## Background
We build bench demonstrators to order for university groups that study construction by robots. They need a small robot that crawls over a gridded floor and lays beams between nodes, supplied with its floor board, two nodes and a sample beam. A second machine, which the customers already own, later lifts finished frames off the floor, nodes included.

## Goals
- Carry and lay one beam of up to 100 g.
- Face any side of a cell, also with beams already laid all round it.
- Pass along a lane with nodes and beams standing on both sides.
- Pick up a beam that lies up to 2.5 mm too far out. A beam set down up to 3 mm off along its length must still find its place.
- Keep hold of the beam when power fails, and withstand 3 N on it.
- Travel at 100 mm/s or more.
- Work untethered for 1.5 h on a charge, at 6 W on average.
- In a lifted frame, each joint must hold 1.5 times its share of the beam's weight. It must part by hand.

## Constraints
- The lifting machine fixes the nodes' pitch at 152.4 mm, and the section of beams and node bodies at 25 mm square.
- The board is 609.6 mm square, to suit the customers' benches.
- The supply is 7.4 V nominal, for which customers have chargers.
- One person carries the whole set: 5 kg at most.
- Dry rooms, 10 to 40 °C.
- Customers add their own sensors and boards with hand tools.
- Ten sets a year. Parts and work should stay under 1,500 euros a set.

---

## What a closed cell leaves
Between facing beams there is 152.4 − 25 = 127.4 mm. Between nodes there is less, as they need contact faces that stand proud. With 2.5 mm pads, 122.4 mm remains. The robot must drive through that gap and turn inside the cell.

The set's mass budget is 3.9 kg: floor 3.2, robot 0.6, nodes and beam 0.1. An aluminium frame may bring the robot to about 0.76 kg, and the battery's guard adds 16 g, so I size the drives for 0.88 kg with its beam, or 8.6 N.

## Ways to move, hold and join

| Question | Chosen | Rejected, and why |
|---|---|---|
| Turning | Wheels in grooves; a foot lifts the robot to turn | Spinning on a flat floor: a 100 × 120 mm frame sweeps 156 mm, and only 127.4 mm is free. Four steered wheels: four servos instead of two, and the gripper still faces one way |
| Moving the beam | One parallelogram arm | Two slides: a second actuator for the same path |
| Gripping | A hook through a window in the inner wall | A jaw underneath: the lowered beam is only 0.2 mm above the floor |
| Beam to node | Magnets | Snap hooks: the arm's rated push is only about 3 N |
| Frame | 10 × 10 mm T-slot bar | A folded box: each added sensor needs new holes |

## Grooves, wheels and drives
The grooves are 4 mm wide and deep, 110 mm apart, and cross at one level, so no wheel drops at a crossing. The 3 mm wheels have 0.5 mm of play on each side.

Each axle has a 100 rpm gearmotor and a 17:18 gear pair. On 30 mm tyres that gives 100/60 × 17/18 × π × 30 = 148 mm/s unloaded. Accelerating at 0.5 m/s² with a rolling drag of 5% takes 0.87 N, or 0.013 N m over both axles. Each is rated at 0.05 N m.

The axles run in flanged 3 × 7 × 3 mm bearings. The wheels pass 0.5 mm from the side plates, so screws behind them are countersunk. Two pegs under each motor clamp fix the gears' centre distance at 14 mm.

## Standing up to turn
Four 120° cones under the foot enter dimples in the floor. A 2 mm tip in a 12 mm dimple catches a robot that stops up to 5 mm off, so floor sensors suffice and the axles need no encoders.

The stroke is 37 mm. The first 5.9 mm seats the cones; the other 31.1 mm puts the tyres 2.1 mm above a laid beam. The tyres sweep a radius of hypot(56.5, 58) = 81 mm, inside the nodes' nearest corners at 90 mm.

- **Lift:** a servo drives a 26-tooth pinion of 13 mm radius on a rack. Its rated 0.16 N m gives 12 N against 8.6 N, and its stall 26 N. Two 4 mm rods, 60 mm apart, slide in 46 mm guides.
- **Turn:** the inertia is about 0.0022 kg m². A quarter turn ramped over one second peaks at 6.3 rad/s² and needs 0.014 N m. Without friction the cones climb out at 8.6 × tan 30° × 0.0215 = 0.11 N m, while the servo can give 0.34. The controller must therefore ramp every turn.
- **Bearing:** a 20 × 32 × 7 mm ball bearing carries the weight past the servo. Its press in nylon fades near 40 °C, so a thin steel retainer holds it from below.

## Arm and gripper
The 52 mm arm swings from 23° below level to 67° above. That lifts the beam 68 mm and draws it in by 28 mm. A levelling link keeps the beam level, so the servo's lever is the 52 mm arm and not the beam's full overhang. With 100 g of beam and some 30 g of gripper it needs 0.13 × 9.81 × 0.052 = 0.066 N m, against 0.16 rated.

The hook lifts the window's upper edge against a foam pad under a fixed lip. Its 4 mm rake draws in a beam that lies too far out. A crank pin stops 5° past dead centre, so the beam's weight locks the jaw and no power is needed. At the hook's tip, 3 N × 7.5 mm / 9.4 mm³ gives 2.4 MPa in nylon.

The beam is 122 mm long between pads 122.4 mm apart. Bevels of 2 mm on both pad and beam end take in 4 mm of error.

## Pieces for ten sets a year
No piece needs its own mould or die, which the cost aim would not carry at this volume.

| Pieces | Material | Process, and what it asks |
|---|---|---|
| Floor | MDF, 12 mm | Routed and painted; rounded socket corners |
| Sills, posts, beams, rails | Aluminium 6063-T6 | Sawn, drilled, tapped, anodised |
| Base plate, side plate, cheeks | Aluminium 5052-H32, 2 and 3 mm | Laser-cut; bearing seats reamed |
| Corner plates, retainer | Stainless steel 304 | Laser-cut, flat |
| Arm links, levelling link | Acetal, 4 mm | Laser-cut; pivots reamed |
| Bridge, carriage, arm bracket, cross plate, gripper carrier, jaw, motor clamps, sensor mounts, tray, radio holder, battery guard, cable combs, nodes, beam caps | PA12 | Powder-printed; running fits machined |
| Markers; grip pad | White PET film; foam | Laser-cut |
| Foot, axle gears, lift pinion, coupling | Acetal | Turned, then milled or hobbed |
| Wheels, turn hub | Aluminium 6061-T6 | Turned |
| Axles; studs; motor pinions | Stainless steel 303; brass; steel | Turned; pinions hobbed |
| Guide rods | Stainless steel 304 | Cut, turned, tapped |
| Beam tube | Aluminium 6063-T6 | Sawn; window milled |
| Circuit boards | FR4 | Etched, soldered |

The floor is 12 mm thick because 18 mm would weigh 4.8 kg and take the set over 5 kg. Hobby servos, small gearmotors and ready-made regulators serve the cost aim.

## Power and leads that move
A two-cell 1500 mAh pack feeds a 5 A fuse, a main switch and two 6 V, 3 A regulators. Left switched on after the low-voltage cut-off, the logic would drain a bare pack further. This one has a built-in protection board, which cuts off the logic too and carries 6 A, more than the fuse. A printed guard with 1.5 mm walls shields the soft cells and clears the guide rods' heads by 1.2 mm. Pack and board must stay within 15 × 97 × 32 mm to fit it. Each regulator serves two servos; the worst pair stalls at 2.4 A. The leads of the turn and grip servos hang in slack loops. Sensor and motor leads snap into combs, clear of gears and carriage. Every lead to the controller ends in a plug.

## Building and servicing
1. Press the axle bearings into the side plate and cheeks on the bench, and fit the corner posts.
2. Join sills, base plate and motors, add the side plate, slide each axle through its gear, then close the cheeks and fit wheels, sensors and upper beams.
3. Build the lift with its turn bearing on the bench, lower it into the frame and screw the foot on from below.
4. Add arm, rail, tray, boards, gantry and the battery in its guard.

Two rod screws free the carriage for a servo change. Customers' boards screw to the T-slot bars.

## Check against the brief
- **Payload, 100 g:** met; the arm needs 0.066 N m of its rated 0.16.
- **Turning among beams:** to be tested. The tyres clear them by 2.1 mm, but as the robot comes down, its front and rear screw heads clear them by only 0.55 mm. A heading error of 1° uses that up, as a head 35 mm off centre then moves 0.6 mm. Countersunk screws in 2 mm plates must replace them, which leaves 1.7 mm. Closed in on all four sides, the robot must be lifted out by hand.
- **Passing nodes:** met. The axle ends clear the pads by 1.2 mm, or 0.5 mm with all play taken up (wheel 0.5, node 0.2).
- **Beam too far out:** to be tested. With 0.65 mm of wheel and axle play against it, the hook must reach 2.5 + 0.65 = 3.15 mm. A 3.4 mm rake would catch a beam only 2.8 mm out; the 4 mm one catches it 2.8 + 0.6 = 3.4 mm out. Its tip swings 18.3 mm from the jaw's pin and enters the window √(18.3² − 11.5²) = 14.2 mm below the pin, 3.3 mm above the window's lower edge. The longer rake is flatter, 40° instead of 44°; whether it draws in a beam at the limit has to be tried. One lying over 1 mm too near is pushed by the descending gripper.
- **Beam off lengthwise:** to be tested. The bevels span 4 mm, but the beam can shift only 1.7 mm on the hook; beyond that the jaw must let go and the beam slide down by itself. If it sticks, the hook must be 2 mm wide instead of 4.6, to allow 3 mm.
- **Hold without power:** met; the crank pin rests past dead centre, against its slot's end. **3 N on the beam:** to be tested; I estimate 70 MPa in the crank pin.
- **Speed:** met, about 145 mm/s loaded against 100.
- **1.5 h at 6 W:** to be tested; it takes 9 of the pack's 11.1 Wh.
- **Joint in a lifted frame:** to be tested. I estimate 0.6 N an end; 1.5 times half of a 60 g beam is 0.44 N. A 100 g beam needs 0.74 N, so there it is missed. The magnets must hold at least 0.74 / 0.6 = 1.23 times as hard, by larger discs or a smaller gap; which one, and whether the nodes' pegs then still hold, has to be measured. Parting by hand is met: 0.74 N is the weight of 75 g.
- **Mass:** met, 3.9 to 4.1 kg of 5.
- **Pitch, section, board size, 7.4 V:** met, with 152.4, 25 and 609.6 mm and a two-cell pack.
- **10 to 40 °C:** to be tested, above all the press fits in plastic.
- **Changes with hand tools:** met for fixing, as the bars' 3.1 mm slots take M3 bolts. All 15 sockets on the controller are taken; it needs spare ones for added sensors.
- **Cost:** not costed; parts and work must be summed against the 1,500 euros before release. Bought drives, stock bar and the absence of tooling serve it.

Weak spots, all still open:
- A free node can hop towards a descending beam. Its peg should keep it in place, but stronger magnets could pull it out. Lifting a laid beam can take free nodes along. The peg needs a catch that the lifting machine can still overcome; its pull has to be asked of the customers.
- The front screw heads stand 0.55 mm from a beam across the lane, so a robot that stops late pushes it. Beside the countersunk screws, the stopping error has to be measured.
- The battery's guard is open at the rear, and its roof has a 12 mm wide slot over the pack's last 14 mm, where the power leads leave. The pack's end lies 4 mm inside the rim, but a thin tool can still reach it. In the slot only the wrap covers the pack. A cap that lets the leads out must close both.
- There is a radio stop command but no stop button, and the joints have no covers. Both needs are missed. A button that cuts motors and servos must be added; its wiring, and a place where a hand reaches it clear of the leads, have to be worked out. Covers must go over the gears and the rack, which closes with up to 26 N. The turn servo passes the lift's pinion only 1 mm away, so room for the cover there has to be made first. Whether a raised robot then sinks has to be tested.

The model that follows still lacks the stop button, the covers, the guard's cap, the stronger magnets, the pegs' catch, the countersunk end screws and the spare sockets. I hold back its release for all of them: the first three keep people safe, the others serve the brief.

design.py (build123d, millimetres) builds the pieces and their assembly, and ends with product, the parts list, where each made piece names the folder of its shop programs. Its other words: bodies: what moves as one, the first standing still; joins: how the copies of a body hold; joints: a tree, each at 0 in the pose drawn; after: joints that move first; lifts_off: kept on by its weight, or free to be pulled out; loops: pins that close a linkage; couples: gears, screws, belts and cables; cables: drawn only; order: each copy with the way it comes from, and how far; show: about six seconds of the product at work; along: threaded on before the wire is fixed; yearly: how many are made in a year; spec: the ratings, loads, sizes and flows of such a product; turn: leaves its place by turning; drives: what moves each axis; tools: tool points with their payload. Part 1 of 4:

FILE: design.py
"""Beam placing robot on its grid floor: it crawls in the grooves, stands up on a foot to turn, and lays a beam between two nodes."""
from collections import namedtuple
from math import acos, asin, atan2, cos, degrees, hypot, pi, radians, sin, sqrt, tan

from build123d import *


RIGHT, LEFT, REAR, FRONT, UP, DOWN = (1, 0, 0), (-1, 0, 0), (0, 1, 0), (0, -1, 0), (0, 0, 1), (0, 0, -1)
STANDING = (Align.CENTER, Align.CENTER, Align.MIN)
HANGING = (Align.CENTER, Align.CENTER, Align.MAX)
SIDES = (-1, 1)

# Holes and fits
M2, M3 = 2, 3
M2_CLEAR, M3_CLEAR = 2.4, 3.4
M2_COUNTERBORE = 4.4
M3_COUNTERSINK = 6.8  # ISO 10642
PILOT, SMALL_PILOT = 1.7, 1.3  # for 2.2 and 1.7 tapping screws
INSERT_D, INSERT_L = 4, 4  # M3 heat-set insert
LEAD_IN = 0.3
PRINT_PLAY = 0.2
RUN_PLAY = 0.03
JOURNAL_PLAY, SEAT_PRESS = 0.01, 0.01  # a bearing's inner ring slides on (g6), its outer ring is pressed in (N7)
PIN_PRESS, PLASTIC_PRESS = 0.03, 0.07
BARB_W, BARB_DEPTH = 0.8, 0.25  # a groove in a pressed shank, which the plastic closes into
WASHER_D, WASHER_BORE, WASHER_T = 7, 3.2, 0.5  # ISO 7089 M3
SMALL_WASHER_D, SMALL_WASHER_T = 5, 0.6  # ISO 10673 M2
COARSE_PITCH = {M2: 0.4, M3: 0.5}

# Floor
PITCH = 152.4
FLOOR_W, FLOOR_T = 4 * PITCH, 12
CELLS = (-PITCH, 0, PITCH)
LINES = (-1.5 * PITCH, -0.5 * PITCH, 0.5 * PITCH, 1.5 * PITCH)
BORDER_CELL = 263
TRACK = 110
GROOVE_W, GROOVE_D, GROOVE_BEVEL = 4, 4, 2
SOCKET_W, SOCKET_D, SOCKET_R, SOCKET_HOLE = 23, 3, 2, 4
DIMPLE_D, DIMPLE_ANGLE, DIMPLE_CIRCLE = 12, 120, 43
MARKER_W, MARKER_T, MARKER_R, MARKER_OFFSET = 21, 0.3, 1.5, 39.5
MARKER_POCKET_W = MARKER_W + 0.2  # the pocket that places a marker and lets it lie flush
GROOVES = [cell + side * TRACK / 2 for cell in CELLS for side in SIDES]
DIMPLED_CELLS = [(x, y) for x in CELLS for y in CELLS] + [p for c in CELLS for s in SIDES for p in ((c, s * BORDER_CELL), (s * BORDER_CELL, c))]
MARKERS = [p for row in CELLS + LINES for c in CELLS for s in SIDES for p in ((c + s * MARKER_OFFSET, row), (row, c + s * MARKER_OFFSET))]

# Beam and nodes
BEAM_W, BEAM_WALL, TUBE_L, CAP_L = 25, 1.5, 97, 12.5
CAP_PLUG_W, CAP_PLUG_L = BEAM_W - 2 * BEAM_WALL - 2 * PRINT_PLAY, 12
CAP_RECESS_D, CAP_RECESS_DEPTH = 15, 5
CAP_PIN_D, CAP_PIN_L, CAP_PIN_WALL, CAP_PIN_Y = 2, 8, 0.4, 40.5
WINDOW_W, WINDOW_H, WINDOW_R = 8, 14, 1.5  # the jaw's window, in the middle of the inner wall
NODE_PAD_W, NODE_PAD_H = 18, 2.5
NODE_PEG_D, NODE_PEG_L = SOCKET_HOLE - 2 * PRINT_PLAY, 8  # keeps a node upright against the magnets' pull
BEAM_LEAD_IN = 2  # on a pad's upper and a cap's lower edge: together they take in a beam that is 4 off
MAGNET_D, MAGNET_T, MAGNET_WALL = 12, 2, 1  # black-coated N52 discs, north outward in a node and south in a cap
NODE_MAGNET_X = BEAM_W / 2 - MAGNET_WALL - MAGNET_T

# Frame of 10 x 10 T-slot extrusion (MakerBeam pattern); anodised after sawing, so its cut ends are black and not bright
BAR, SLOT_W, SLOT_LIP, SLOT_INNER_W, SLOT_LAND, CORE_W, BAR_CORNER = 10, 3.1, 1, 5.8, 0.3, 4.4, 0.5
END_THREAD_L, END_DRILL_L = 8, 10
FRAME_W = 100
POST_XY = (FRAME_W - BAR) / 2
SILL_Y = POST_XY + BAR
SILL_Z, DECK_Z, RAIL_Z, GANTRY_Z = 28, 70, 103, 147  # underside of the sills; tops of the upper beams, board rail and gantry
RAIL_L = FRAME_W - 2 * BAR
SHORT_POST_Y = (RAIL_L - BAR) / 2
GANTRY_X = 15
SILL_SCREW_X = 30
CORNER_SCREW_Z = (SILL_Z + BAR / 2, 45)
SHORT_POST_SCREW_Z = (76, 87)
BRIDGE_SCREW_X = (-7.5, 2.5)
TRAY_SCREW_Y = 23
CORNER_PLATE_T, CORNER_PLATE_HOLE, CORNER_PLATE_R = 1.5, 3.2, 1
SIDE_T, SIDE_BOTTOM_Z, SIDE_FOOT_Y, SIDE_KNEE_Z, SIDE_R = 3, 16, 51, 44, 1.5
SIDE_WINDOW = (74, 25, 43.5)  # width, height, middle above the table
CHEEK_Y = 36
BASE_T, BASE_W, BASE_L = 2, 98, 118
BASE_HOLE_D, BASE_KEYHOLE, BASE_LEAD_WAY = 41, (16, 70), (-12.5, 28)  # for the carriage and the turn servo's lead
BASE_NOTCHES = [(44, 59), (39, 20)]  # inner edge and width, for the lowered gripper and its open jaw
PLUG_WAY = (9.5, 5.5)  # the opening over each floor sensor, which its plug passes

# Travel
WHEELBASE = 86
TYRE_D, TYRE_CORD, TYRE_GRIP = 30, 2, 0.1  # a 24 x 2 O-ring, stretched by 9% and drawn a little into its groove
AXLE_Z = FLOOR_T - GROOVE_D + TYRE_D / 2
WHEEL_D, WHEEL_W, WHEEL_HUB_D, WHEEL_HUB_L = 28, 3, 8, 3.5
AXLE_D, JOURNAL_D, AXLE_L, AXLE_FLAT, FLAT_L = 4, 3, 120, 0.5, 4
BEARING_OD, BEARING_W, BEARING_RING_D, FLANGE_D, FLANGE_T = 7, 3, 4.3, 8.1, 0.8  # F683ZZ
BEARING_SEAT_D, BEARING_JOURNAL_D = BEARING_OD - SEAT_PRESS, JOURNAL_D - JOURNAL_PLAY
AXLE_FLOAT = 0.3
AXLE_SHOULDER_X = (FRAME_W - AXLE_FLOAT) / 2 - FLANGE_T
AXLE_STEP_X = AXLE_SHOULDER_X + BEARING_W + 0.5
WHEEL_X = (TRACK - WHEEL_W) / 2
WHEEL_SET_Z = WHEEL_W + WHEEL_HUB_L / 2
SET_SCREW_L, GEAR_SET_SCREW_L = 3, 5
MODULE, PINION_TEETH, GEAR_TEETH, PRESSURE_ANGLE, BACKLASH = 0.8, 17, 18, 20, 0.1
GEAR_W, PINION_HUB_D, GEAR_HUB_D, GEAR_HUB_L = 4, 8, 12, 4
GEAR_SET_Z = GEAR_W + GEAR_HUB_L / 2
MOTOR_W, MOTOR_H, MOTOR_L, GEARBOX_L, MOTOR_SHAFT_D, MOTOR_SHAFT_L, MOTOR_FLAT = 12, 10, 24, 9, 3, 10, 0.5  # N20
MOTOR_X, MOTOR_Z = -22, SILL_Z + MOTOR_H / 2  # the front motor's face; the rear drive is the same, turned half round
MOTOR_Y = -WHEELBASE / 2 + sqrt((MODULE * (PINION_TEETH + GEAR_TEETH) / 2) ** 2 - (MOTOR_Z - AXLE_Z) ** 2)
GEAR_X = MOTOR_X + MOTOR_SHAFT_L - GEAR_W - GEAR_HUB_L
GEAR_PHASE = -6.7
AXLE_FLATS = [(GEAR_X + GEAR_SET_Z, AXLE_D / 2), *[(side * (AXLE_L - FLAT_L) / 2, JOURNAL_D / 2) for side in SIDES]]
CLAMP_WALL, CLAMP_LIP, CLAMP_FOOT_T, CLAMP_SCREWS, CLAMP_W = 1.6, 1.2, 3.2, 21.5, 28
CLAMP_DRAW, CLAMP_SCREW_L = 0.3, 6  # the gap under its feet
CLAMP_PEG_D, CLAMP_PEG_X, CLAMP_PEG_HOLE = 2.4, -4, 2.5  # two pegs in the base plate fix the gears' centre distance

# Floor sensors. The front and rear eyes find the cell by its markers. The side eyes look at the rear edge of one marker and the
# front edge of the other, so that they read alike only with the robot in the cell's middle, and their difference says which way it is off.
SENSOR_BOARD = (21, 11, 1)
SENSOR_SCREWS, SENSOR_SCREW_Y = 15, -2.5
SENSOR_MOUNT_H, SENSOR_POST_D, SENSOR_BAR_T, SENSOR_BUSH_D, SENSOR_BUSH_H = 9, 5, 2, 4.4, 3
SENSOR_PADS_Y, SENSOR_EYE_Y = -3.7, 2
END_EYE, SIDE_EYE = (0, 42.5), (MARKER_W / 2, MARKER_OFFSET)  # sideways and outward from the robot's middle
SENSOR_Z = SILL_Z - BASE_T - SENSOR_MOUNT_H

# Hobby servos: origin on the output axis at the back of the tabs, the case's length along x; the horn and its centre screw are one with the shaft
Servo = namedtuple("Servo", "length width nose below tab step dome horn holes span hole horn_holes hub")
MICRO = Servo(23, 12, 6, 17, 2.5, 6.5, 10, 14.5, 28, 32, 2.3, (-5, 5), 7)  # MG92B class
SUBMICRO = Servo(20, 8.6, 4.3, 11, 1.2, 4, 6, 10, 24, 27.6, 1.8, (8,), 5.6)  # HS-40 class
SPLINE_D, HORN_W, HORN_T, HORN_PILOT_D, HORN_PILOT_H = 4.8, 4.8, 2, 3.9, 1
HORN_SEAT_D, HORN_GRIP = 4, 4
SERVO_WALL, SERVO_RIM = 6, 3

# Foot and turn. Hub and foot clamp the bearing's inner ring; an Oldham coupling passes them the servo's torque and nothing else.
FOOT_Z, FOOT_D, FOOT_T = 18.5, 54, 3
FOOT_SHOULDER_D, FOOT_SHOULDER_H, FOOT_PILOT_D, FOOT_SCREWS = 23.5, 1, 20.1, 11
FOOT_H = FOOT_T + FOOT_SHOULDER_H
STUD_D, STUD_TIP_D, STUD_LAND, STUD_SHANK_D, STUD_BARB_Z = 9, 2, 1.5, 4, 1.2
TURN_BORE, TURN_OD, TURN_W, TURN_RING_D = 20, 32, 7, 23.8  # bearing 6804
TURN_BALL_D, TURN_BALL_CIRCLE = 3.5, 26.5  # its row of balls is one with the outer ring
TURN_BEARING_Z, TURN_SEAT_D = FOOT_Z + FOOT_H, TURN_OD - PLASTIC_PRESS
HUB_D, HUB_PILOT_H, HUB_FLANGE_T, HUB_RECESS_D, HUB_RECESS_DEPTH = TURN_BORE - JOURNAL_PLAY, 0.8, 1.5, 16.4, 4
HUB_H, HUB_GROOVE = HUB_PILOT_H + TURN_W + HUB_FLANGE_T, (16, 3, 1.8)
OLDHAM_D, OLDHAM_T, OLDHAM_TONGUE_L, OLDHAM_TONGUE_H, OLDHAM_PLAY, OLDHAM_FLOAT = 15, 5, 12, 1.5, 0.05, 0.6
OLDHAM_Z = TURN_BEARING_Z + TURN_W + HUB_FLANGE_T - HUB_RECESS_DEPTH
TURN_SERVO_Z = OLDHAM_Z + OLDHAM_T - HORN_T + MICRO.horn

# Carriage and lift: all but the rods and the collars of their guides
LIFT_STROKE = 37  # 6 seat the studs; the rest lifts the tyres out of their grooves and over a laid beam
CARRIAGE_D, CARRIAGE_H, CARRIAGE_RELIEFS, SERVO_PAD_W = 38, 12, [(29, 0.8), (25, 3.4)], 8
RETAINER_T, RETAINER_BORE, RETAINER_R = 0.5, CARRIAGE_RELIEFS[0][0], 2  # under the turn bearing's outer ring, as wide open as the shoulder above it
RETAINER_PEG_D, RETAINER_PEG_Y = 2, 22  # two pegs on the carriage place it
ROD_X, ROD_Y, ROD_D, ROD_L, ROD_HEAD_D, ROD_HEAD_H = -2.5, 30, 4, 140, 6, 1.5
ROD_THREAD_L, ROD_DRILL_L = 5.5, 7.5
ROD_BOSS_D, ROD_BOSS_H, ROD_FLOOR_T, ROD_SEAT_D, ROD_SEAT_RELIEF = 8, 10.5, 1.5, ROD_D + RUN_PLAY, (4.6, 2)
LIFT_MODULE, LIFT_TEETH, LIFT_BACKLASH, LIFT_PINION_Y, LIFT_PINION_Z = 1, 26, 0.15, -8, 49
RACK_X, RACK_W, RACK_BACK, RACK_TEETH, RACK_TOP_Z = -13, 6, 9, range(-3, 13), 90  # its back lies so far behind the pitch line
LIFT_RADIUS = LIFT_MODULE * LIFT_TEETH / 2
RACK_Y = LIFT_PINION_Y + LIFT_RADIUS
SLIPPER_T, SLIPPER_Z, RACK_WAY = 5, (43, 63), 0.8  # the block that the rack's back slides on; the room round the rack in the arm's bracket
LIFT_SERVO_X = RACK_X - MICRO.horn
GUIDE_D, GUIDE_BORE, GUIDE_Z = 7.5, 4.2, (33.5, 79.5)
COLLAR_D, COLLAR_TOP_D, COLLAR_RIM_H = 10.5, 6.5, 3
BRIDGE_TAB_X, BRIDGE_TAB_Y, BRIDGE_TAB_T = (-12, 7), 36, 2.5
SPINE_X, SPINE_Z, BRIDGE_END_Y = (-23.5, -14), (59, 67), 27
FIN_X, FIN_Y, FIN_Z, FIN_W, FIN_MOUTH = -12, 37, 38.5, 7, 2  # a comb under each end of the bridge keeps the leads off gears and carriage

# Arm
SHOULDER_X, SHOULDER_Z, ARM_L = 9, 73, 52
ARM_ANGLE, ARM_LOW, ARM_HIGH = 4.5, -23, 67
LINK_Y, LINK_T, LINK_PLAY = 29, 4, 0.3
LINK_OUTLINE = [(0, 0, 7.3), (14, 6.2, 5), (43, 4.3, 4), (ARM_L, 0, 4.5)]  # circles that the outline wraps
PIVOT_D, PIVOT_L, PIVOT_HEAD_D, PIVOT_HEAD_H, PIVOT_BOSS_D = 4, 4.5, 6, 2, 8
CROSS_AT, CROSS_TILT, CROSS_W, CROSS_T = (32, 6.7), -6, 20, 4.5
CROSS_PEG_D, CROSS_PEG_L, CROSS_PEG_X = 2.5, 3, -6.5
LEVEL_OFFSET, LEVEL_Y, LEVEL_WAIST = (2.5, -12.5), 22, 5
LUG_T = 6
BRACKET_FOOT_T, BRACKET_SCREW_Y, BRACKET_FLOOR_T = 3, (-4, 10), 2.5
BRACKET_SCREW_X = sum(SPINE_X) / 2
ARM_SERVO_Y = -LINK_Y + MICRO.horn
WRIST_X = SHOULDER_X + ARM_L * cos(radians(ARM_ANGLE))
WRIST_Z = SHOULDER_Z + ARM_L * sin(radians(ARM_ANGLE))

# Gripper, from the wrist's axis: all but the carrier's outline. The jaw has a pin of its own. A pin in the servo's horn swings it by
# a slot, and comes to rest past dead centre at the slot's end: shut, the beam's weight locks the jaw, and the servo holds nothing.
BEAM_OFFSET = (19.2, -28)
BEAM_FACE, BEAM_TOP = BEAM_OFFSET[0] - BEAM_W / 2, BEAM_OFFSET[1] + BEAM_W / 2
JAW_REACH, JAW_RISE = 11.5, 10.5  # from the jaw's pivot to the beam's wall, and above the beam's middle
JAW_PIVOT = (BEAM_FACE - JAW_REACH, BEAM_OFFSET[1] + JAW_RISE)
JAW_W, JAW_HUB_R, JAW_HUB_Y, HEEL_R, HEEL_Z, HEEL_GAP = 11, 3.3, -2.5, 2, -13, 0.05
JAW_PIN_D, JAW_PIN_L, JAW_BORE = 3, 16, 3.1
JAW_LUGS = [(-JAW_W / 2, JAW_HUB_Y - LINK_PLAY), (JAW_W / 2 + LINK_PLAY, JAW_PIN_L - JAW_W / 2)]
HOOK_W, HOOK_T, HOOK_H, HOOK_RAKE = 4.6, 3.5, 3.3, 4
CRANK_R, CRANK_DROP, CRANK_OVER, CRANK_Y = SUBMICRO.horn_holes[0], 13, 5, -6.2  # its axis lies so far under the jaw's pivot; degrees past dead centre
CRANK_PIN_L, CRANK_SLOT_W = 10, M2 + 0.3
JAW_OPEN = 2 * degrees(asin(CRANK_R / CRANK_DROP))
CRANK_SHUT = JAW_OPEN / 2 - CRANK_OVER  # above level
GRIP_OPEN = 180 - JAW_OPEN + CRANK_OVER
CRANK_PIN_AT = Vector(CRANK_R * cos(radians(CRANK_SHUT)), CRANK_R * sin(radians(CRANK_SHUT)) - CRANK_DROP)
CARRIER_STANDOFF, CARRIER_T, CARRIER_H, CARRIER_FRONT_Y = 5, 2, 40, -27
CARRIER_WALL, JAW_LUG_H = 5, 10
LIP_W, LIP_T, LIP_OVERLAP = 16, 3, 1.5
PAD_W, PAD_T, PAD_SQUEEZE = 3, 3, 0.9  # soft foam, which presses with about 2 N
GRIP_SERVO_Y = CRANK_Y - SUBMICRO.horn

# Boards and supply
TRAY_X, TRAY_Y, TRAY_H, TRAY_WALL = (-57, -48), (-36, 47), 55, 1.6
TRAY_FOOT_T, TRAY_FOOT_L, BOSS_D, ACCESS_D = 3.5, 56, 5, 7
CONTROLLER = (76, 46, 1.6)
CONTROLLER_AT = (-49, 5.5, 132)
CONTROLLER_BOARD_HOLES = [(-29.5, -11), (-29.5, 20), (35, -20), (35, 20)]  # a driver reaches each past the guide rods
BOARD_HOLE_D, BOARD_R = 2.4, 1.5
SWITCH_AT, SWITCH_SHELF = (-51, 56, 128), (12, 18, 3)  # the main switch stands behind the tray
SWITCH_BODY, SWITCH_BUSH, SWITCH_LEVER, SWITCH_THROW = (8, 13, 10), (6, 8), (2.6, 9), 10
SWITCH_LUG, SWITCH_LUGS, SWITCH_NUT, SWITCH_PITCH = (2, 0.8, 4), 9.4, (8, 1.6), 0.75
REGULATOR = (21, 43, 1.6)
REGULATORS = [(-55, -14.5, -14), (-55.5, 35.5, 0)]  # x, y, turn
REGULATOR_HOLES, REGULATOR_POST_H, REGULATOR_BOSS_H = [(-8, -18.5), (8, 18.5)], 3, 5
REGULATOR_Z = RAIL_Z + TRAY_H + REGULATOR_POST_H
TERMINAL, TERMINAL_Y, TERMINAL_PITCH, TERMINAL_WIRE_Z = (10.5, 8, 10), 17.5, 5, 3.5
INDUCTOR, CAPACITOR, CAPACITORS = (12, 12, 6), (6.3, 7.7), [(-5.5, 9.8), (5.5, -9.8)]
RADIO, RADIO_X, RADIO_Z, RADIO_SOCKET_Z, RADIO_SOCKET_H = (15, 28, 1.2), -19, 76, 17, 6
HOLDER_W, HOLDER_FOOT_T, HOLDER_RIB_T, HOLDER_H = 12, 2.5, 2, 16
ANTENNA_W, ANTENNA_T, ANTENNA_TAIL = 9, 0.3, (3.5, 11)  # its end runs down behind the radio's edge
ANTENNA_PATH = [(-12.5, -48.8, 84), (-8.5, -40, 84), (-8, -27, 89), (-2, -23, 94), (7.5, -18.5, 98)]  # a curled strip
BATTERY, BATTERY_AT, BATTERY_TURN, WRAP_T, WRAP_WINDOW = (15, 97, 32), (12.5, 5.5, 150), -2.5, 0.5, (8, 22)
GUARD_WALL, GUARD_RIM = 1.5, 4  # the battery lies in a guard, whose rim stands past its rear end
GUARD_W = BATTERY[0] + 2 * (PRINT_PLAY + GUARD_WALL)
PEAK_FOOT, PEAK_TOP, PEAK_AT = (11, 14), (6, 3), (3, 47, 37)  # the wrap is shrunk over the leads where they leave
PUTTY_D, PUTTY_H, PUTTY_X, PUTTY_Y = 14, 7, 5, (-47, -14)
STRIP_W, STRIP_L, STRIP_Y = 8, 40, 28  # hook and loop under the battery's rear half

# Plugs (JST series) and the controller's sockets that take them: middle on the board, turn and plug
Plug = namedtuple("Plug", "pitch ways end across height")
PH2, PH3, PH4 = [Plug(2, ways, 1.2, (-2, 0.9), 5.7) for ways in (2, 3, 4)]
EH3 = Plug(2.5, 3, 1.7, (-1.4, 0.8), 7.1)
XH3, XH4 = [Plug(2.5, ways, 1.7, (-2.6, 1.6), 7.1) for ways in (3, 4)]
VH2, VH3 = [Plug(3.96, ways, 1.2, (-4, 1.2), 11.2) for ways in (2, 3)]
PLUG_REACH, PLUG_RIM, PLUG_RIM_H, CONTACT_W = 0.8, 0.6, 1.2, 1  # reach: the part of its socket's height that a plug fills
Socket = namedtuple("Socket", "at turn plug")
SOCKETS = {
    "battery": Socket((11, 17), 0, VH2), "switch": Socket((-10, 17), 0, VH3), "front regulator": Socket((-33.5, 6), 270, XH4), "rear regulator": Socket((24, 17), 0, XH4),
    **{f"{name} servo": Socket((-3 + 11.5 * k, 8.5), 0, EH3) for k, name in enumerate(("turn", "arm", "grip", "lift"))},
    **{f"{name} motor": Socket((-28.5 + 7.5 * k, -18.5), 0, PH2) for k, name in enumerate(("front", "rear"))},
    "radio": Socket((-11.5, -18.5), 0, PH4),
    **{f"{name} sensor": Socket((-1 + 9.5 * k, -18.5), 0, PH3) for k, name in enumerate(("front", "right", "left", "rear"))}}

# Harness, with the lie of its loose loops
SLEEVE_D, SLEEVE_WALL, SLEEVE_L, SLEEVE_AT, SLEEVE_WAY, STRAND_CIRCLE = 12, 0.6, 48, (-22.5, -40, 145), (-9, 45, 18), 6.4
COUPLING, COUPLING_AT, COUPLING_WAY, COUPLING_PITCH = (10.5, 7, 24), (-26, 51, 160), (12, -19, -13), 3
COUPLING_NOSE, COUPLING_PLAY = (8.4, 4.4, 5), 0.05  # XT30
BALANCE_AT, BALANCE_WIRE = (15, 68, 150), 1  # the pack's balance lead hangs behind it
MOTOR_TAB, MOTOR_TAB_Y, LEAD_FROM_BACK = (1.6, 0.3, 2), 4, 3
PACK_WIRE, SUPPLY_WIRE, MOTOR_WIRE, SERVO_LEAD, SERVO_CORE, SENSOR_LEAD = 2, 1.7, 1.3, 2.2, 1, 1.8
COMB_W, COMB_L, COMB_T, COMB_KEY, COMB_MOUTH = 8, 24, 3, (2.8, 1.5), 0.7  # mouth: a notch's opening as a part of its lead's diameter
COMB_NOTCHES = [(7.5, SENSOR_LEAD), (11, SENSOR_LEAD), (14.5, MOTOR_WIRE), (17.5, MOTOR_WIRE)]  # from its screw


def face_at(origin, normal, x_dir=None):
    """The place whose z axis is the normal."""
    return Plane(origin=origin, z_dir=normal, x_dir=x_dir).location


def span(x, y, mode=Mode.ADD):
    """A sketch's rectangle from x[0] to x[1] and from y[0] to y[1]."""
    with Locations(((x[0] + x[1]) / 2, (y[0] + y[1]) / 2)):
        Rectangle(abs(x[1] - x[0]), abs(y[1] - y[0]), mode=mode)


def wrap(circles):
    """A sketch's outline drawn tight round circles (x, y, radius) that are listed clockwise."""
    with BuildLine() as outline:
        touches = []
        for (x0, y0, r0), (x1, y1, r1) in zip(circles, circles[1:] + circles[:1]):
            way = atan2(y1 - y0, x1 - x0) + acos((r0 - r1) / hypot(x1 - x0, y1 - y0))
            touches.append((Line((x0 + r0 * cos(way), y0 + r0 * sin(way)), (x1 + r1 * cos(way), y1 + r1 * sin(way))), way))
        for k, (x, y, r) in enumerate(circles):
            (before, way_in), (after, way_out) = touches[k - 1], touches[k]
            CenterArc((x, y), r, degrees(way_out), degrees(way_in - way_out) % 360)
    make_face(outline.edges())


def round_edges(part, radius):
    """The circular edges of that radius."""
    return part.edges().filter_by(GeomType.CIRCLE).filter_by(lambda e: abs(e.radius - radius) < 1e-3)


def servo_middle(servo):
    return servo.length / 2 - servo.nose


def servo_holes(servo):
    return [servo_middle(servo) + side * servo.holes / 2 for side in SIDES]


# ---------------------------------------------------------------- floor, nodes and beam

def make_floor():
    with BuildSketch(Plane.XZ) as groove:
        top, foot = GROOVE_W / 2 + GROOVE_BEVEL, GROOVE_W / 2
        half = [(foot, FLOOR_T - GROOVE_D), (foot, FLOOR_T - GROOVE_BEVEL), (top, FLOOR_T)]
        with Locations([(x, 0) for x in GROOVES]):
            Polygon(*half, *[(-x, z) for x, z in reversed(half)], align=None)
    with BuildPart() as floor:
        Box(FLOOR_W, FLOOR_W, FLOOR_T, align=STANDING)
        for turn in (0, 90):
            extrude(groove.sketch.rotate(Axis.Z, turn), amount=FLOOR_W / 2, both=True, mode=Mode.SUBTRACT)
        with BuildSketch(Plane.XY.offset(FLOOR_T)):
            with GridLocations(PITCH, PITCH, len(LINES), len(LINES)):
                RectangleRounded(SOCKET_W, SOCKET_W, SOCKET_R)
        extrude(amount=-SOCKET_D, mode=Mode.SUBTRACT)
        with GridLocations(PITCH, PITCH, len(LINES), len(LINES)):
            Hole(SOCKET_HOLE / 2, FLOOR_T)
        with BuildSketch(Plane.XY.offset(FLOOR_T)):
            with Locations(MARKERS):
                RectangleRounded(MARKER_POCKET_W, MARKER_POCKET_W, MARKER_R)
        extrude(amount=-MARKER_T, mode=Mode.SUBTRACT)
        with Locations([(x, y, FLOOR_T) for x, y in DIMPLED_CELLS]), PolarLocations(DIMPLE_CIRCLE / 2, 4):
            Cone(0, DIMPLE_D / 2, DIMPLE_D / 2 / tan(radians(DIMPLE_ANGLE / 2)), align=HANGING, mode=Mode.SUBTRACT)
    return floor.part


def make_marker():
    with BuildPart() as marker:
        with BuildSketch():
            RectangleRounded(MARKER_W, MARKER_W, MARKER_R)
        extrude(amount=MARKER_T)
    return marker.part


def make_node():
    """A magnet is glued in from below behind each side pad."""
    pad_x, pad_z, spigot_z = BEAM_W / 2 + NODE_PAD_H, NODE_PAD_W / 2, -BEAM_W / 2 - SOCKET_D + PRINT_PLAY
    sides = [Plane.YZ.rotated((0, 0, turn)) for turn in range(0, 360, 90)]
    with BuildPart() as node:
        Box(BEAM_W, BEAM_W, BEAM_W)
        chamfer(node.edges(), 2 * LEAD_IN)
        with BuildSketch(*[plane.offset(BEAM_W / 2) for plane in sides + [Plane.XY]]):
            RectangleRounded(NODE_PAD_W, NODE_PAD_W, 1)
        extrude(amount=NODE_PAD_H)
        with BuildSketch(*sides):
            Polygon((pad_x, pad_z - BEAM_LEAD_IN), (pad_x, pad_z), (pad_x - BEAM_LEAD_IN, pad_z), align=None)
        extrude(amount=NODE_PAD_W / 2, both=True, mode=Mode.SUBTRACT)
        with BuildSketch(Plane.XY.offset(spigot_z)):
            RectangleRounded(SOCKET_W - 2 * PRINT_PLAY, SOCKET_W - 2 * PRINT_PLAY, SOCKET_R)
        extrude(amount=SOCKET_D - PRINT_PLAY)
        chamfer(node.faces().sort_by(Axis.Z)[0].edges(), 2 * LEAD_IN)
        with Locations((0, 0, spigot_z)):
            Cylinder(NODE_PEG_D / 2, NODE_PEG_L, align=HANGING)
        chamfer(node.faces().sort_by(Axis.Z)[0].edges(), 2 * LEAD_IN)
        with BuildSketch(*[plane.offset(NODE_MAGNET_X - PRINT_PLAY) for plane in sides]):
            with Locations((0, spigot_z / 2)):
                SlotCenterToCenter(-spigot_z, MAGNET_D + PRINT_PLAY, rotation=90)
        extrude(amount=MAGNET_T + PRINT_PLAY, mode=Mode.SUBTRACT)
        with Locations([plane.offset(pad_x) for plane in sides]):
            Hole(SOCKET_HOLE / 2, NODE_PAD_H + MAGNET_WALL)
        with Locations((0, 0, pad_x)):
            Hole(SOCKET_HOLE / 2, NODE_PAD_H + BEAM_W / 3)
    return node.part


def make_magnet():
    with BuildPart() as magnet:
        Cylinder(MAGNET_D / 2, MAGNET_T, align=STANDING)
        chamfer(magnet.edges().filter_by(GeomType.CIRCLE), 0.2)
    return magnet.part


def make_beam_tube():
    with BuildPart() as tube:
        with BuildSketch(Plane.XZ):
            Rectangle(BEAM_W, BEAM_W)
            Rectangle(BEAM_W - 2 * BEAM_WALL, BEAM_W - 2 * BEAM_WALL, mode=Mode.SUBTRACT)
        extrude(amount=TUBE_L / 2, both=True)
        with BuildSketch(Plane.YZ.offset(-BEAM_W / 2)):
            RectangleRounded(WINDOW_W, WINDOW_H, WINDOW_R)
        extrude(amount=BEAM_WALL, mode=Mode.SUBTRACT)
        with Locations([(0, side * CAP_PIN_Y, BEAM_W / 2) for side in SIDES]):
            Hole(CAP_PIN_D / 2, BEAM_WALL)
    return tube.part


def make_beam_cap():
    """Its magnet is glued into the floor of the recess."""
    with BuildPart() as cap:
        Box(BEAM_W, BEAM_W, CAP_L, align=STANDING)
        Box(CAP_PLUG_W, CAP_PLUG_W, CAP_PLUG_L, align=HANGING)
        chamfer(cap.faces().sort_by(Axis.Z)[0].edges() + cap.faces().sort_by(Axis.Z)[-1].edges(), 2 * LEAD_IN)
        with BuildSketch(Plane.YZ):
            Polygon((-BEAM_W / 2, CAP_L - BEAM_LEAD_IN), (BEAM_LEAD_IN - BEAM_W / 2, CAP_L), (-BEAM_W / 2, CAP_L), align=None)
        extrude(amount=BEAM_W / 2, both=True, mode=Mode.SUBTRACT)
        with Locations((0, 0, CAP_L)):
            CounterBoreHole((MAGNET_D + PRINT_PLAY) / 2, CAP_RECESS_D / 2, CAP_RECESS_DEPTH, CAP_RECESS_DEPTH + MAGNET_T)
        with BuildSketch(Plane.XY.offset(-CAP_PLUG_L)):
            with Locations((0, -3)):
                RectangleRounded(CAP_PLUG_W - 4, CAP_PLUG_W - 10, 2)
        extrude(amount=CAP_PLUG_L + CAP_L - CAP_RECESS_DEPTH - MAGNET_T - 2, mode=Mode.SUBTRACT)
        with Locations(face_at((0, CAP_PLUG_W / 2, CAP_PIN_Y - TUBE_L / 2), REAR)):
            Hole(CAP_PIN_D / 2, CAP_PIN_L)
    return cap.part


# ---------------------------------------------------------------- frame

def bar_outline():
    """Corner points of the extrusion's section."""
    face, lip = BAR / 2, BAR / 2 - SLOT_LIP
    slope = lip - SLOT_LAND - CORE_W / 2
    half = [(CORE_W / 2, SLOT_INNER_W / 2 - slope), (lip - SLOT_LAND, SLOT_INNER_W / 2), (lip, SLOT_INNER_W / 2), (lip, SLOT_W / 2), (face, SLOT_W / 2), (face, face - BAR_CORNER)]
    side = [(x, -y) for x, y in reversed(half)] + half
    return [p for c, s in ((1, 0), (0, 1), (-1, 0), (0, -1)) for p in [(x * c - y * s, x * s + y * c) for x, y in side]]


# Each bar lies along its z from 0: its length, M3 threads across x and across y, clearance holes across y, and the ends that are tapped
Bar = namedtuple("Bar", "length across_x across_y clear tapped_ends")
MID = FRAME_W / 2
SILL = Bar(FRAME_W, [MID + GANTRY_X + k * BAR for k in range(3)], [MID - SILL_SCREW_X], [MID + SILL_SCREW_X], [0, FRAME_W])
UPPER_BEAM = Bar(FRAME_W, [], [MID + x for x in (RADIO_X, *BRIDGE_SCREW_X)], [MID - POST_XY, MID + POST_XY], [])
CORNER_POST = Bar(DECK_Z - BAR - SILL_Z, [z - SILL_Z for z in CORNER_SCREW_Z], [], [], [DECK_Z - BAR - SILL_Z])
SIDE_RAIL = Bar(RAIL_L, [BAR / 2, RAIL_L - BAR / 2], [RAIL_L / 2 + side * TRAY_SCREW_Y for side in SIDES], [], [])
SHORT_POST = Bar(RAIL_Z - BAR - DECK_Z, [z - DECK_Z for z in SHORT_POST_SCREW_Z], [], [], [])
TALL_L = GANTRY_Z - SILL_Z - BAR
TALL_POST = Bar(TALL_L, [TALL_L - 2.5 * BAR, TALL_L - 0.5 * BAR], [0.5 * BAR, 1.5 * BAR], [], [])
GANTRY_BEAM = Bar(FRAME_W, [1.5 * BAR, FRAME_W - 1.5 * BAR], [], [], [])


def slotted_bar(bar):
    with BuildPart() as piece:
        with BuildSketch():
            Polygon(*bar_outline(), align=None)
        extrude(amount=bar.length)
        for places, way, d in ((bar.across_x, RIGHT, M3), (bar.across_y, REAR, M3), (bar.clear, REAR, M3_CLEAR)):
            for z in places:
                with Locations(face_at((0, 0, z), way)):
                    Hole(d / 2)
        for z in bar.tapped_ends:
            with Locations((0, 0, z)):
                Hole(M3 / 2, END_THREAD_L)
                Hole((M3 - COARSE_PITCH[M3]) / 2, END_DRILL_L)
    return piece.part


def make_sill():
    return slotted_bar(SILL)


def make_upper_beam():
    return slotted_bar(UPPER_BEAM)


def make_corner_post():
    return slotted_bar(CORNER_POST)


def make_side_rail():
    return slotted_bar(SIDE_RAIL)


def make_short_post():
    return slotted_bar(SHORT_POST)


def make_tall_post():
    return slotted_bar(TALL_POST)


def make_gantry_beam():
    return slotted_bar(GANTRY_BEAM)


def make_corner_plate():
    with BuildPart() as plate:
        with BuildSketch() as outline:
            span((-BAR / 2, 2.5 * BAR), (-BAR / 2, BAR / 2))
            span((-BAR / 2, BAR / 2), (-BAR / 2, 2.5 * BAR))
            fillet(outline.vertices(), CORNER_PLATE_R)
        extrude(amount=CORNER_PLATE_T)
        with Locations((0, 0), (BAR, 0), (2 * BAR, 0), (0, BAR), (0, 2 * BAR)):
            Hole(CORNER_PLATE_HOLE / 2)
    return plate.part


# The side plate and the cheeks are drawn in y and z, from the height of the axles; their outer face is on top
SIDE_SUNK = [(SILL_Y, SILL_Z + BAR / 2 - AXLE_Z), (POST_XY, CORNER_SCREW_Z[0] - AXLE_Z)]
SIDE_PLAIN = [(POST_XY, CORNER_SCREW_Z[1] - AXLE_Z)]
EAR_PLAIN = [(SHORT_POST_Y, z - AXLE_Z) for z in (DECK_Z - BAR / 2, *SHORT_POST_SCREW_Z, RAIL_Z - BAR / 2)]
SIDE_NOSE = [(y, z - AXLE_Z) for y, z in ((SIDE_FOOT_Y, SIDE_BOTTOM_Z), (MID + BAR, SILL_Z), (MID + BAR, SILL_Z + BAR), (MID, SIDE_KNEE_Z))]


def both_ends(points):
    return [(side * u, v) for side in SIDES for u, v in points]


def on_cheek(side, points):
    return [(side * (u - WHEELBASE / 2), v) for u, v in points]


SIDE_HOLES = both_ends([(WHEELBASE / 2, 0)]), both_ends(SIDE_SUNK), both_ends(SIDE_PLAIN + EAR_PLAIN)
CHEEK_HOLES = {side: ([(0, 0)], on_cheek(side, SIDE_SUNK), on_cheek(side, SIDE_PLAIN)) for side in SIDES}


def side_holes(seats, sunk, plain):
    with Locations([(u, v, SIDE_T) for u, v in sunk]):
        CounterSinkHole(M3_CLEAR / 2, M3_COUNTERSINK / 2, counter_sink_angle=90)
    with Locations(plain):
        Hole(M3_CLEAR / 2)
    with Locations([face_at((u, v, 0), DOWN) for u, v in seats]):
        CounterSinkHole(BEARING_SEAT_D / 2, BEARING_OD / 2 + LEAD_IN, counter_sink_angle=90)


def make_side_plate():
    ear = [(y, z - AXLE_Z) for y, z in ((MID, DECK_Z), (RAIL_L / 2, DECK_Z), (RAIL_L / 2, RAIL_Z), (RAIL_L / 2 - BAR, RAIL_Z), (RAIL_L / 2 - BAR, DECK_Z))]
    half = SIDE_NOSE + ear
    with BuildPart() as plate:
        with BuildSketch() as outline:
            Polygon(*half, *[(-u, v) for u, v in reversed(half)], align=None)
            fillet(outline.vertices(), SIDE_R)
            with Locations((0, SIDE_WINDOW[2] - AXLE_Z)):
                RectangleRounded(*SIDE_WINDOW[:2], 2 * SIDE_R, mode=Mode.SUBTRACT)
        extrude(amount=SIDE_T)
        side_holes(*SIDE_HOLES)
    return plate.part


def cheek(side):
    top = DECK_Z - BAR - AXLE_Z
    with BuildPart() as plate:
        with BuildSketch() as outline:
            Polygon(*on_cheek(side, SIDE_NOSE + [(MID, top), (CHEEK_Y, top), (CHEEK_Y, SIDE_BOTTOM_Z - AXLE_Z)])[::side], align=None)
            fillet(outline.vertices(), SIDE_R)
        extrude(amount=SIDE_T)
        side_holes(*CHEEK_HOLES[side])
    return plate.part


def make_front_cheek():
    return cheek(-1)


def make_rear_cheek():
    return cheek(1)


def half_turned(points):
    return points + [(-x, -y) for x, y in points]


SENSORS = [Rot(0, 0, 90 * k) * face_at((aside, SENSOR_EYE_Y - out, SENSOR_Z), DOWN, RIGHT) for k, (aside, out) in enumerate([END_EYE, SIDE_EYE] * 2)]
SENSOR_BOARD_HOLES = [(side * SENSOR_SCREWS / 2, SENSOR_SCREW_Y) for side in SIDES]
SENSOR_HOLES = [tuple((sensor * Pos(at)).position)[:2] for sensor in SENSORS for at in SENSOR_BOARD_HOLES]
CLAMP_HOLES, CLAMP_PEGS = [half_turned([(MOTOR_X - GEARBOX_L / 2 + x, MOTOR_Y + side * CLAMP_SCREWS / 2) for side in SIDES]) for x in (0, CLAMP_PEG_X)]


def make_base_plate():
    gear_way = (GEAR_X - 1, GEAR_X + GEAR_W + GEAR_HUB_L + 1), (-WHEELBASE / 2 - 9, MOTOR_Y + 7)
    with BuildPart() as plate:
        with BuildSketch() as outline:
            Rectangle(BASE_W, BASE_L)
            for x, width in BASE_NOTCHES:
                span((x, MID), (-width / 2, width / 2), Mode.SUBTRACT)
            Circle(BASE_HOLE_D / 2, mode=Mode.SUBTRACT)
            Rectangle(*BASE_KEYHOLE, mode=Mode.SUBTRACT)
            span((BASE_LEAD_WAY[0], 0), (0, BASE_LEAD_WAY[1]), Mode.SUBTRACT)
            for side in SIDES:
                span(*[[side * v for v in way] for way in gear_way], Mode.SUBTRACT)
            for k, sensor in enumerate(SENSORS):
                with Locations(tuple((sensor * Pos(0, SENSOR_PADS_Y)).position)[:2]):
                    Rectangle(*PLUG_WAY, rotation=90 * k, mode=Mode.SUBTRACT)
            fillet([v for v in outline.vertices() if abs(v.Y) > 1], 1)
        extrude(amount=BASE_T)
        with Locations(SENSOR_HOLES + CLAMP_HOLES):
            Hole(M2 / 2)
        with Locations(CLAMP_PEGS):
            Hole(CLAMP_PEG_HOLE / 2)
        with GridLocations(2 * SILL_SCREW_X, 2 * SILL_Y, 2, 2):
            Hole(M3_CLEAR / 2)
    return plate.part


# ---------------------------------------------------------------- travel

def make_axle():
    body, journal, seat = (AXLE_D - RUN_PLAY) / 2, BEARING_JOURNAL_D / 2, (JOURNAL_D - RUN_PLAY) / 2
    end, step = AXLE_L / 2, AXLE_STEP_X
    half = [(0, end), (seat - LEAD_IN, end), (seat, end - LEAD_IN), (seat, step + LEAD_IN), (journal, step), (journal, AXLE_SHOULDER_X), (body, AXLE_SHOULDER_X)]
    with BuildPart() as axle:
        with BuildSketch(Plane.XZ):
            Polygon(*[(r, -z) for r, z in half], *reversed(half), align=None)
        revolve(axis=Axis.Z)
        with BuildSketch(Plane.XZ):
            for z, r in AXLE_FLATS:
                span((r - AXLE_FLAT, AXLE_D), (z - FLAT_L / 2, z + FLAT_L / 2))
        extrude(amount=AXLE_D, both=True, mode=Mode.SUBTRACT)
    return axle.part


def hub_bore(d, length, set_z, hub_d):
    """A reamed bore with a lead-in at each end, and the set screw's thread along x."""
    with Locations(face_at((0, 0, 0), DOWN), face_at((0, 0, length), UP)):
        CounterSinkHole(d / 2, d / 2 + LEAD_IN, length / 2, 90)
    with Locations(face_at((0, 0, set_z), RIGHT)):
        Cylinder(M2 / 2, hub_d, align=STANDING, mode=Mode.SUBTRACT)


def make_wheel():
    with BuildPart() as wheel:
        Cylinder(WHEEL_D / 2, WHEEL_W, align=STANDING)
        Cylinder(WHEEL_HUB_D / 2, WHEEL_W + WHEEL_HUB_L, align=STANDING)
        chamfer(wheel.faces().sort_by(Axis.Z)[-1].edges(), LEAD_IN)
        with Locations((0, 0, WHEEL_W / 2)):
            Torus((TYRE_D - TYRE_CORD) / 2 + TYRE_GRIP, TYRE_CORD / 2, mode=Mode.SUBTRACT)
        hub_bore(JOURNAL_D, WHEEL_W + WHEEL_HUB_L, WHEEL_SET_Z, WHEEL_HUB_D)
    return wheel.part


def make_tyre():
    with BuildPart() as tyre:
        Torus((TYRE_D - TYRE_CORD) / 2, TYRE_CORD / 2)
    return tyre.part


def gear_outline(module, teeth, backlash):
    """A sketch's involute spur gear, with a tooth along x."""
    pitch_r = module * teeth / 2
    base_r, root_r, tip_r = pitch_r * cos(radians(PRESSURE_ANGLE)), pitch_r - 1.25 * module, pitch_r + module
    involute = lambda r: tan(acos(base_r / r)) - acos(base_r / r)
    half_tooth = lambda r: (pi * module / 2 - backlash) / (2 * pitch_r) + involute(pitch_r) - involute(max(r, base_r))
    with BuildLine() as outline:
        for k in range(teeth):
            at = lambda r, side, tooth=k: (r * cos(2 * pi * tooth / teeth + side * half_tooth(r)), r * sin(2 * pi * tooth / teeth + side * half_tooth(r)))
            for side in SIDES:
                Line(at(root_r, side), at(base_r, side))
                ThreePointArc(at(base_r, side), at(pitch_r, side), at(tip_r, side))
            Line(at(tip_r, -1), at(tip_r, 1))
            Line(at(root_r, 1), at(root_r, -1, k + 1))
    make_face(outline.edges())


def spur_gear(teeth, bore, hub_d):
    with BuildPart() as gear:
        with BuildSketch():
            gear_outline(MODULE, teeth, BACKLASH)
        extrude(amount=GEAR_W)
        Cylinder(hub_d / 2, GEAR_W + GEAR_HUB_L, align=STANDING)
        chamfer(gear.faces().sort_by(Axis.Z)[-1].edges(), LEAD_IN)
        hub_bore(bore, GEAR_W + GEAR_HUB_L, GEAR_SET_Z, hub_d)
    return gear.part


def make_pinion():
    return spur_gear(PINION_TEETH, MOTOR_SHAFT_D, PINION_HUB_D)


def make_axle_gear():
    return spur_gear(GEAR_TEETH, AXLE_D, GEAR_HUB_D)


def make_bearing_outer():
    with BuildPart() as ring:
        Cylinder(BEARING_OD / 2, BEARING_W - FLANGE_T, align=STANDING)
        Cylinder(FLANGE_D / 2, FLANGE_T, align=HANGING)
        Hole(BEARING_RING_D / 2 + 0.05)
    return ring.part


def make_bearing_inner():
    with BuildPart() as ring:
        with Locations((0, 0, -FLANGE_T)):
            Cylinder(BEARING_RING_D / 2, BEARING_W, align=STANDING)
        Hole(JOURNAL_D / 2)
    return ring.part


def make_gearmotor():
    with BuildPart() as motor:
        Box(MOTOR_H, MOTOR_W, GEARBOX_L, align=HANGING)
        with BuildSketch():
            Circle(MOTOR_W / 2)
            Rectangle(MOTOR_H, MOTOR_W, mode=Mode.INTERSECT)
        extrude(amount=-MOTOR_L)
        Cylinder(2, 0.7, align=STANDING)
        Hole(MOTOR_SHAFT_D / 2 + 0.02, GEARBOX_L - 1)
        with Locations([(0, side * MOTOR_TAB_Y, -MOTOR_L) for side in SIDES]):
            Box(*MOTOR_TAB, align=HANGING)
    return motor.part


def make_gearmotor_shaft():
    with BuildPart() as shaft:
        with Locations((0, 0, MOTOR_SHAFT_L)):
            Cylinder((MOTOR_SHAFT_D - RUN_PLAY) / 2, MOTOR_SHAFT_L + GEARBOX_L - 1.1, align=HANGING)
        with BuildSketch(Plane.XY.offset(MOTOR_SHAFT_L)):
            span((MOTOR_SHAFT_D / 2 - MOTOR_FLAT, MOTOR_SHAFT_D), (-MOTOR_SHAFT_D, MOTOR_SHAFT_D))
        extrude(amount=2 - MOTOR_SHAFT_L, mode=Mode.SUBTRACT)
    return shaft.part


def make_motor_clamp():
    """A pegged saddle that its screws draw down on the gearbox, with lips before and behind the gearbox's upper corners."""
    with BuildPart() as clamp:
        with BuildSketch(Plane.YZ) as saddle:
            span((-CLAMP_W / 2, CLAMP_W / 2), (CLAMP_DRAW, CLAMP_FOOT_T))
            span((-MOTOR_W / 2 - CLAMP_WALL, MOTOR_W / 2 + CLAMP_WALL), (CLAMP_DRAW, MOTOR_H + CLAMP_WALL))
            fillet(saddle.vertices().group_by(Axis.Y)[-1], CLAMP_WALL)
        extrude(amount=GEARBOX_L / 2 + CLAMP_LIP, both=True)
        Box(GEARBOX_L + PRINT_PLAY, MOTOR_W + PRINT_PLAY, MOTOR_H, align=STANDING, mode=Mode.SUBTRACT)
        with BuildSketch(Plane.YZ) as can:
            span((-(MOTOR_W + PRINT_PLAY) / 2, (MOTOR_W + PRINT_PLAY) / 2), (0, MOTOR_H))
            chamfer(can.vertices().group_by(Axis.Y)[-1], 2.2)
        extrude(amount=GEARBOX_L, both=True, mode=Mode.SUBTRACT)
        with GridLocations(0, CLAMP_SCREWS, 1, 2):
            Hole(M2_CLEAR / 2)
            with Locations((CLAMP_PEG_X, 0, CLAMP_DRAW)):
                Cylinder(CLAMP_PEG_D / 2, BASE_T, align=HANGING)
        chamfer(clamp.edges().group_by(Axis.Z)[0], LEAD_IN)
    return clamp.part


def snap_notch(at, d, depth):
    """Cuts a sketch's notch, open toward +y, that a lead snaps into."""
    with Locations(at):
        Circle(d / 2, mode=Mode.SUBTRACT)
        Rectangle(COMB_MOUTH * d, depth, align=(Align.CENTER, Align.MIN), mode=Mode.SUBTRACT)


def make_sensor_mount():
    """Its slit bush lines the lead's way through the base plate, and takes a pull off the lead's soldered end."""
    lead_at = (0, SENSOR_SCREW_Y - SENSOR_PADS_Y)
    with BuildPart() as mount:
        with BuildSketch(Plane.XY.offset(SENSOR_MOUNT_H)):
            SlotCenterToCenter(SENSOR_SCREWS, SENSOR_POST_D)
            snap_notch(lead_at, SENSOR_LEAD, SENSOR_POST_D)
        extrude(amount=-SENSOR_BAR_T)
        with BuildSketch(Plane.XY.offset(SENSOR_MOUNT_H - SENSOR_BAR_T)):
            with Locations(lead_at):
                Circle(SENSOR_BUSH_D / 2)
            snap_notch(lead_at, SENSOR_LEAD, SENSOR_POST_D)
        extrude(amount=SENSOR_BAR_T + SENSOR_BUSH_H)
        with GridLocations(SENSOR_SCREWS, 0, 2, 1):
            Cylinder(SENSOR_POST_D / 2, SENSOR_MOUNT_H, align=STANDING)
            Hole(M2_CLEAR / 2)
    return mount.part


def circuit_board(size, holes):
    with BuildPart() as board:
        with BuildSketch():
            RectangleRounded(size[0], size[1], BOARD_R)
            with Locations(holes):
                Circle(BOARD_HOLE_D / 2, mode=Mode.SUBTRACT)
        extrude(amount=size[2])
    return board.part


def make_sensor_board():
    return circuit_board(SENSOR_BOARD, SENSOR_BOARD_HOLES)


def make_controller_board():
    return circuit_board(CONTROLLER, CONTROLLER_BOARD_HOLES)

# ---------------------------------------------------------------- servos

def servo_case(servo):
    with BuildPart() as case:
        with BuildSketch(Plane.XY.offset(-servo.below)):
            with Locations((servo_middle(servo), 0)):
                RectangleRounded(servo.length, servo.width, 0.8)
        extrude(amount=servo.below + servo.step)
        with BuildSketch():
            with Locations((servo_middle(servo), 0)):
                RectangleRounded(servo.span, servo.width - 2, 1)
            with Locations([(x, 0) for x in servo_holes(servo)]):
                Circle(servo.hole / 2, mode=Mode.SUBTRACT)
        extrude(amount=servo.tab)
        Cylinder(servo.nose - 0.2, servo.dome, align=STANDING)
        with Locations((servo.nose + 0.5, 0)):
            Cylinder(servo.width / 4, servo.dome - 1, align=STANDING)
        with Locations((0, 0, servo.dome)):
            Hole(SPLINE_D / 2 + 0.03, servo.dome)
        with Locations((0, 0, 1)):
            Cylinder(servo.nose - 1.2, 2.1, mode=Mode.SUBTRACT)
    return case.part


def servo_output(servo):
    """The output shaft with its metal horn, which has an arm along y for each of its holes."""
    with BuildPart() as output:
        with Locations((0, 0, 0.05)):
            Cylinder(SPLINE_D / 2, servo.dome + 1, align=STANDING)
            Cylinder(servo.nose - 1.5, 1.95, align=STANDING)
        with Locations((0, 0, servo.horn)):
            Cylinder(servo.hub / 2, servo.horn - servo.dome - 0.5, align=HANGING)
        with BuildSketch(Plane.XY.offset(servo.horn)):
            for y in servo.horn_holes:
                with Locations((0, y / 2)):
                    SlotCenterToCenter(abs(y), HORN_W, rotation=90)
            with Locations([(0, y) for y in servo.horn_holes]):
                Circle(M2 / 2, mode=Mode.SUBTRACT)
        extrude(amount=-HORN_T)
    return output.part


def make_servo():
    return servo_case(MICRO)


def make_servo_output():
    with BuildPart() as output:
        add(servo_output(MICRO))
        with Locations((0, 0, MICRO.horn)):
            Cylinder(HORN_PILOT_D / 2, HORN_PILOT_H, align=STANDING)
    return output.part


def make_grip_servo():
    return servo_case(SUBMICRO)


def make_grip_servo_output():
    return servo_output(SUBMICRO)


def servo_seat(servo, depth, pilot):
    """Cuts the window for a servo's case and the pilots of its two screws, down from each place in use."""
    with Locations((servo_middle(servo), 0)):
        Box(servo.length + 2 * PRINT_PLAY, servo.width + 2 * PRINT_PLAY, depth, align=HANGING, mode=Mode.SUBTRACT)
    with Locations([(x, 0) for x in servo_holes(servo)]):
        Cylinder(pilot / 2, depth, align=HANGING, mode=Mode.SUBTRACT)


# ---------------------------------------------------------------- foot, carriage and lift

def make_foot():
    with BuildPart() as foot:
        Cylinder(FOOT_D / 2, FOOT_T, align=STANDING)
        Cylinder(FOOT_SHOULDER_D / 2, FOOT_H, align=STANDING)
        chamfer(round_edges(foot, FOOT_D / 2), LEAD_IN)
        with Locations((0, 0, FOOT_H)):
            Hole(FOOT_PILOT_D / 2, FOOT_SHOULDER_H)
        with Locations([face_at((side * FOOT_SCREWS / 2, 0, 0), DOWN) for side in SIDES]):
            CounterSinkHole(M3_CLEAR / 2, M3_COUNTERSINK / 2, counter_sink_angle=90)
        with PolarLocations(DIMPLE_CIRCLE / 2, 4):
            Hole(STUD_SHANK_D / 2)
    return foot.part


def make_turn_hub():
    """Slides into the bearing from above and pilots the foot; the groove in its recess takes the coupling's tongue."""
    with BuildPart() as hub:
        Cylinder(HUB_D / 2, HUB_H, align=STANDING)
        with Locations((0, 0, HUB_H)):
            Cylinder(FOOT_SHOULDER_D / 2, HUB_FLANGE_T, align=HANGING)
        chamfer(hub.faces().sort_by(Axis.Z)[0].edges(), LEAD_IN)
        with Locations((0, 0, HUB_H)):
            Hole(HUB_RECESS_D / 2, HUB_RECESS_DEPTH)
        chamfer(round_edges(hub, HUB_RECESS_D / 2).sort_by(Axis.Z)[-1], LEAD_IN)
        with BuildSketch(Plane.XY.offset(HUB_H - HUB_RECESS_DEPTH)):
            SlotOverall(*HUB_GROOVE[:2], rotation=90)
        extrude(amount=-HUB_GROOVE[2], mode=Mode.SUBTRACT)
        with GridLocations(FOOT_SCREWS, 0, 2, 1):
            Hole(M3 / 2)
    return hub.part


def make_turn_coupling():
    """An Oldham disc: its tongue slides along y in the hub, and the servo's horn along x and z in its slot."""
    with BuildPart() as disc:
        Cylinder(OLDHAM_D / 2, OLDHAM_T, align=STANDING)
        Box(HUB_GROOVE[1] - OLDHAM_PLAY, OLDHAM_TONGUE_L, OLDHAM_TONGUE_H, align=HANGING)
        chamfer(disc.faces().sort_by(Axis.Z)[0].edges(), LEAD_IN)
        with Locations((0, 0, OLDHAM_T)):
            Box(OLDHAM_D, HORN_W + OLDHAM_PLAY, HORN_T + OLDHAM_FLOAT, align=HANGING, mode=Mode.SUBTRACT)
            chamfer(disc.edges().filter_by(Axis.X).group_by(Axis.Z)[-1], LEAD_IN)
            Hole(MICRO.hub / 2 + OLDHAM_FLOAT, HORN_T + HORN_PILOT_H + OLDHAM_FLOAT)
    return disc.part


STUD_PROFILE = [(0, FOOT_T), ((STUD_SHANK_D + PLASTIC_PRESS) / 2 - LEAD_IN, FOOT_T), ((STUD_SHANK_D + PLASTIC_PRESS) / 2, FOOT_T - LEAD_IN), ((STUD_SHANK_D + PLASTIC_PRESS) / 2, 0), (STUD_D / 2, 0),
                (STUD_D / 2, -STUD_LAND), (STUD_TIP_D / 2, -STUD_LAND - (STUD_D - STUD_TIP_D) / 2 / tan(radians(DIMPLE_ANGLE / 2)))]


def barb(d, z):
    """Cuts a barb's groove round a shank, up from z."""
    with BuildSketch(Plane.XY.offset(z)) as ring:
        Circle(d)
        Circle(d / 2 - BARB_DEPTH, mode=Mode.SUBTRACT)
    extrude(ring.sketch, amount=BARB_W, mode=Mode.SUBTRACT)


def make_stud():
    with BuildPart() as stud:
        with BuildSketch(Plane.XZ):
            Polygon(*STUD_PROFILE, (0, STUD_PROFILE[-1][1]), align=None)
        revolve(axis=Axis.Z)
        barb(STUD_SHANK_D, STUD_BARB_Z)
    return stud.part


def make_turn_bearing_outer():
    with BuildPart() as ring:
        Cylinder(TURN_OD / 2, TURN_W, align=STANDING)
        chamfer(ring.edges().filter_by(GeomType.CIRCLE), LEAD_IN)
        Hole(TURN_RING_D / 2 + 0.05)
        with Locations((0, 0, TURN_W / 2)):
            Torus(TURN_BALL_CIRCLE / 2, TURN_BALL_D / 2)
    return ring.part


def make_turn_bearing_inner():
    with BuildPart() as ring:
        Cylinder(TURN_RING_D / 2, TURN_W, align=STANDING)
        with Locations((0, 0, TURN_W / 2)):
            Torus(TURN_BALL_CIRCLE / 2, TURN_BALL_D / 2 + RUN_PLAY, mode=Mode.SUBTRACT)
        Hole(TURN_BORE / 2)
    return ring.part
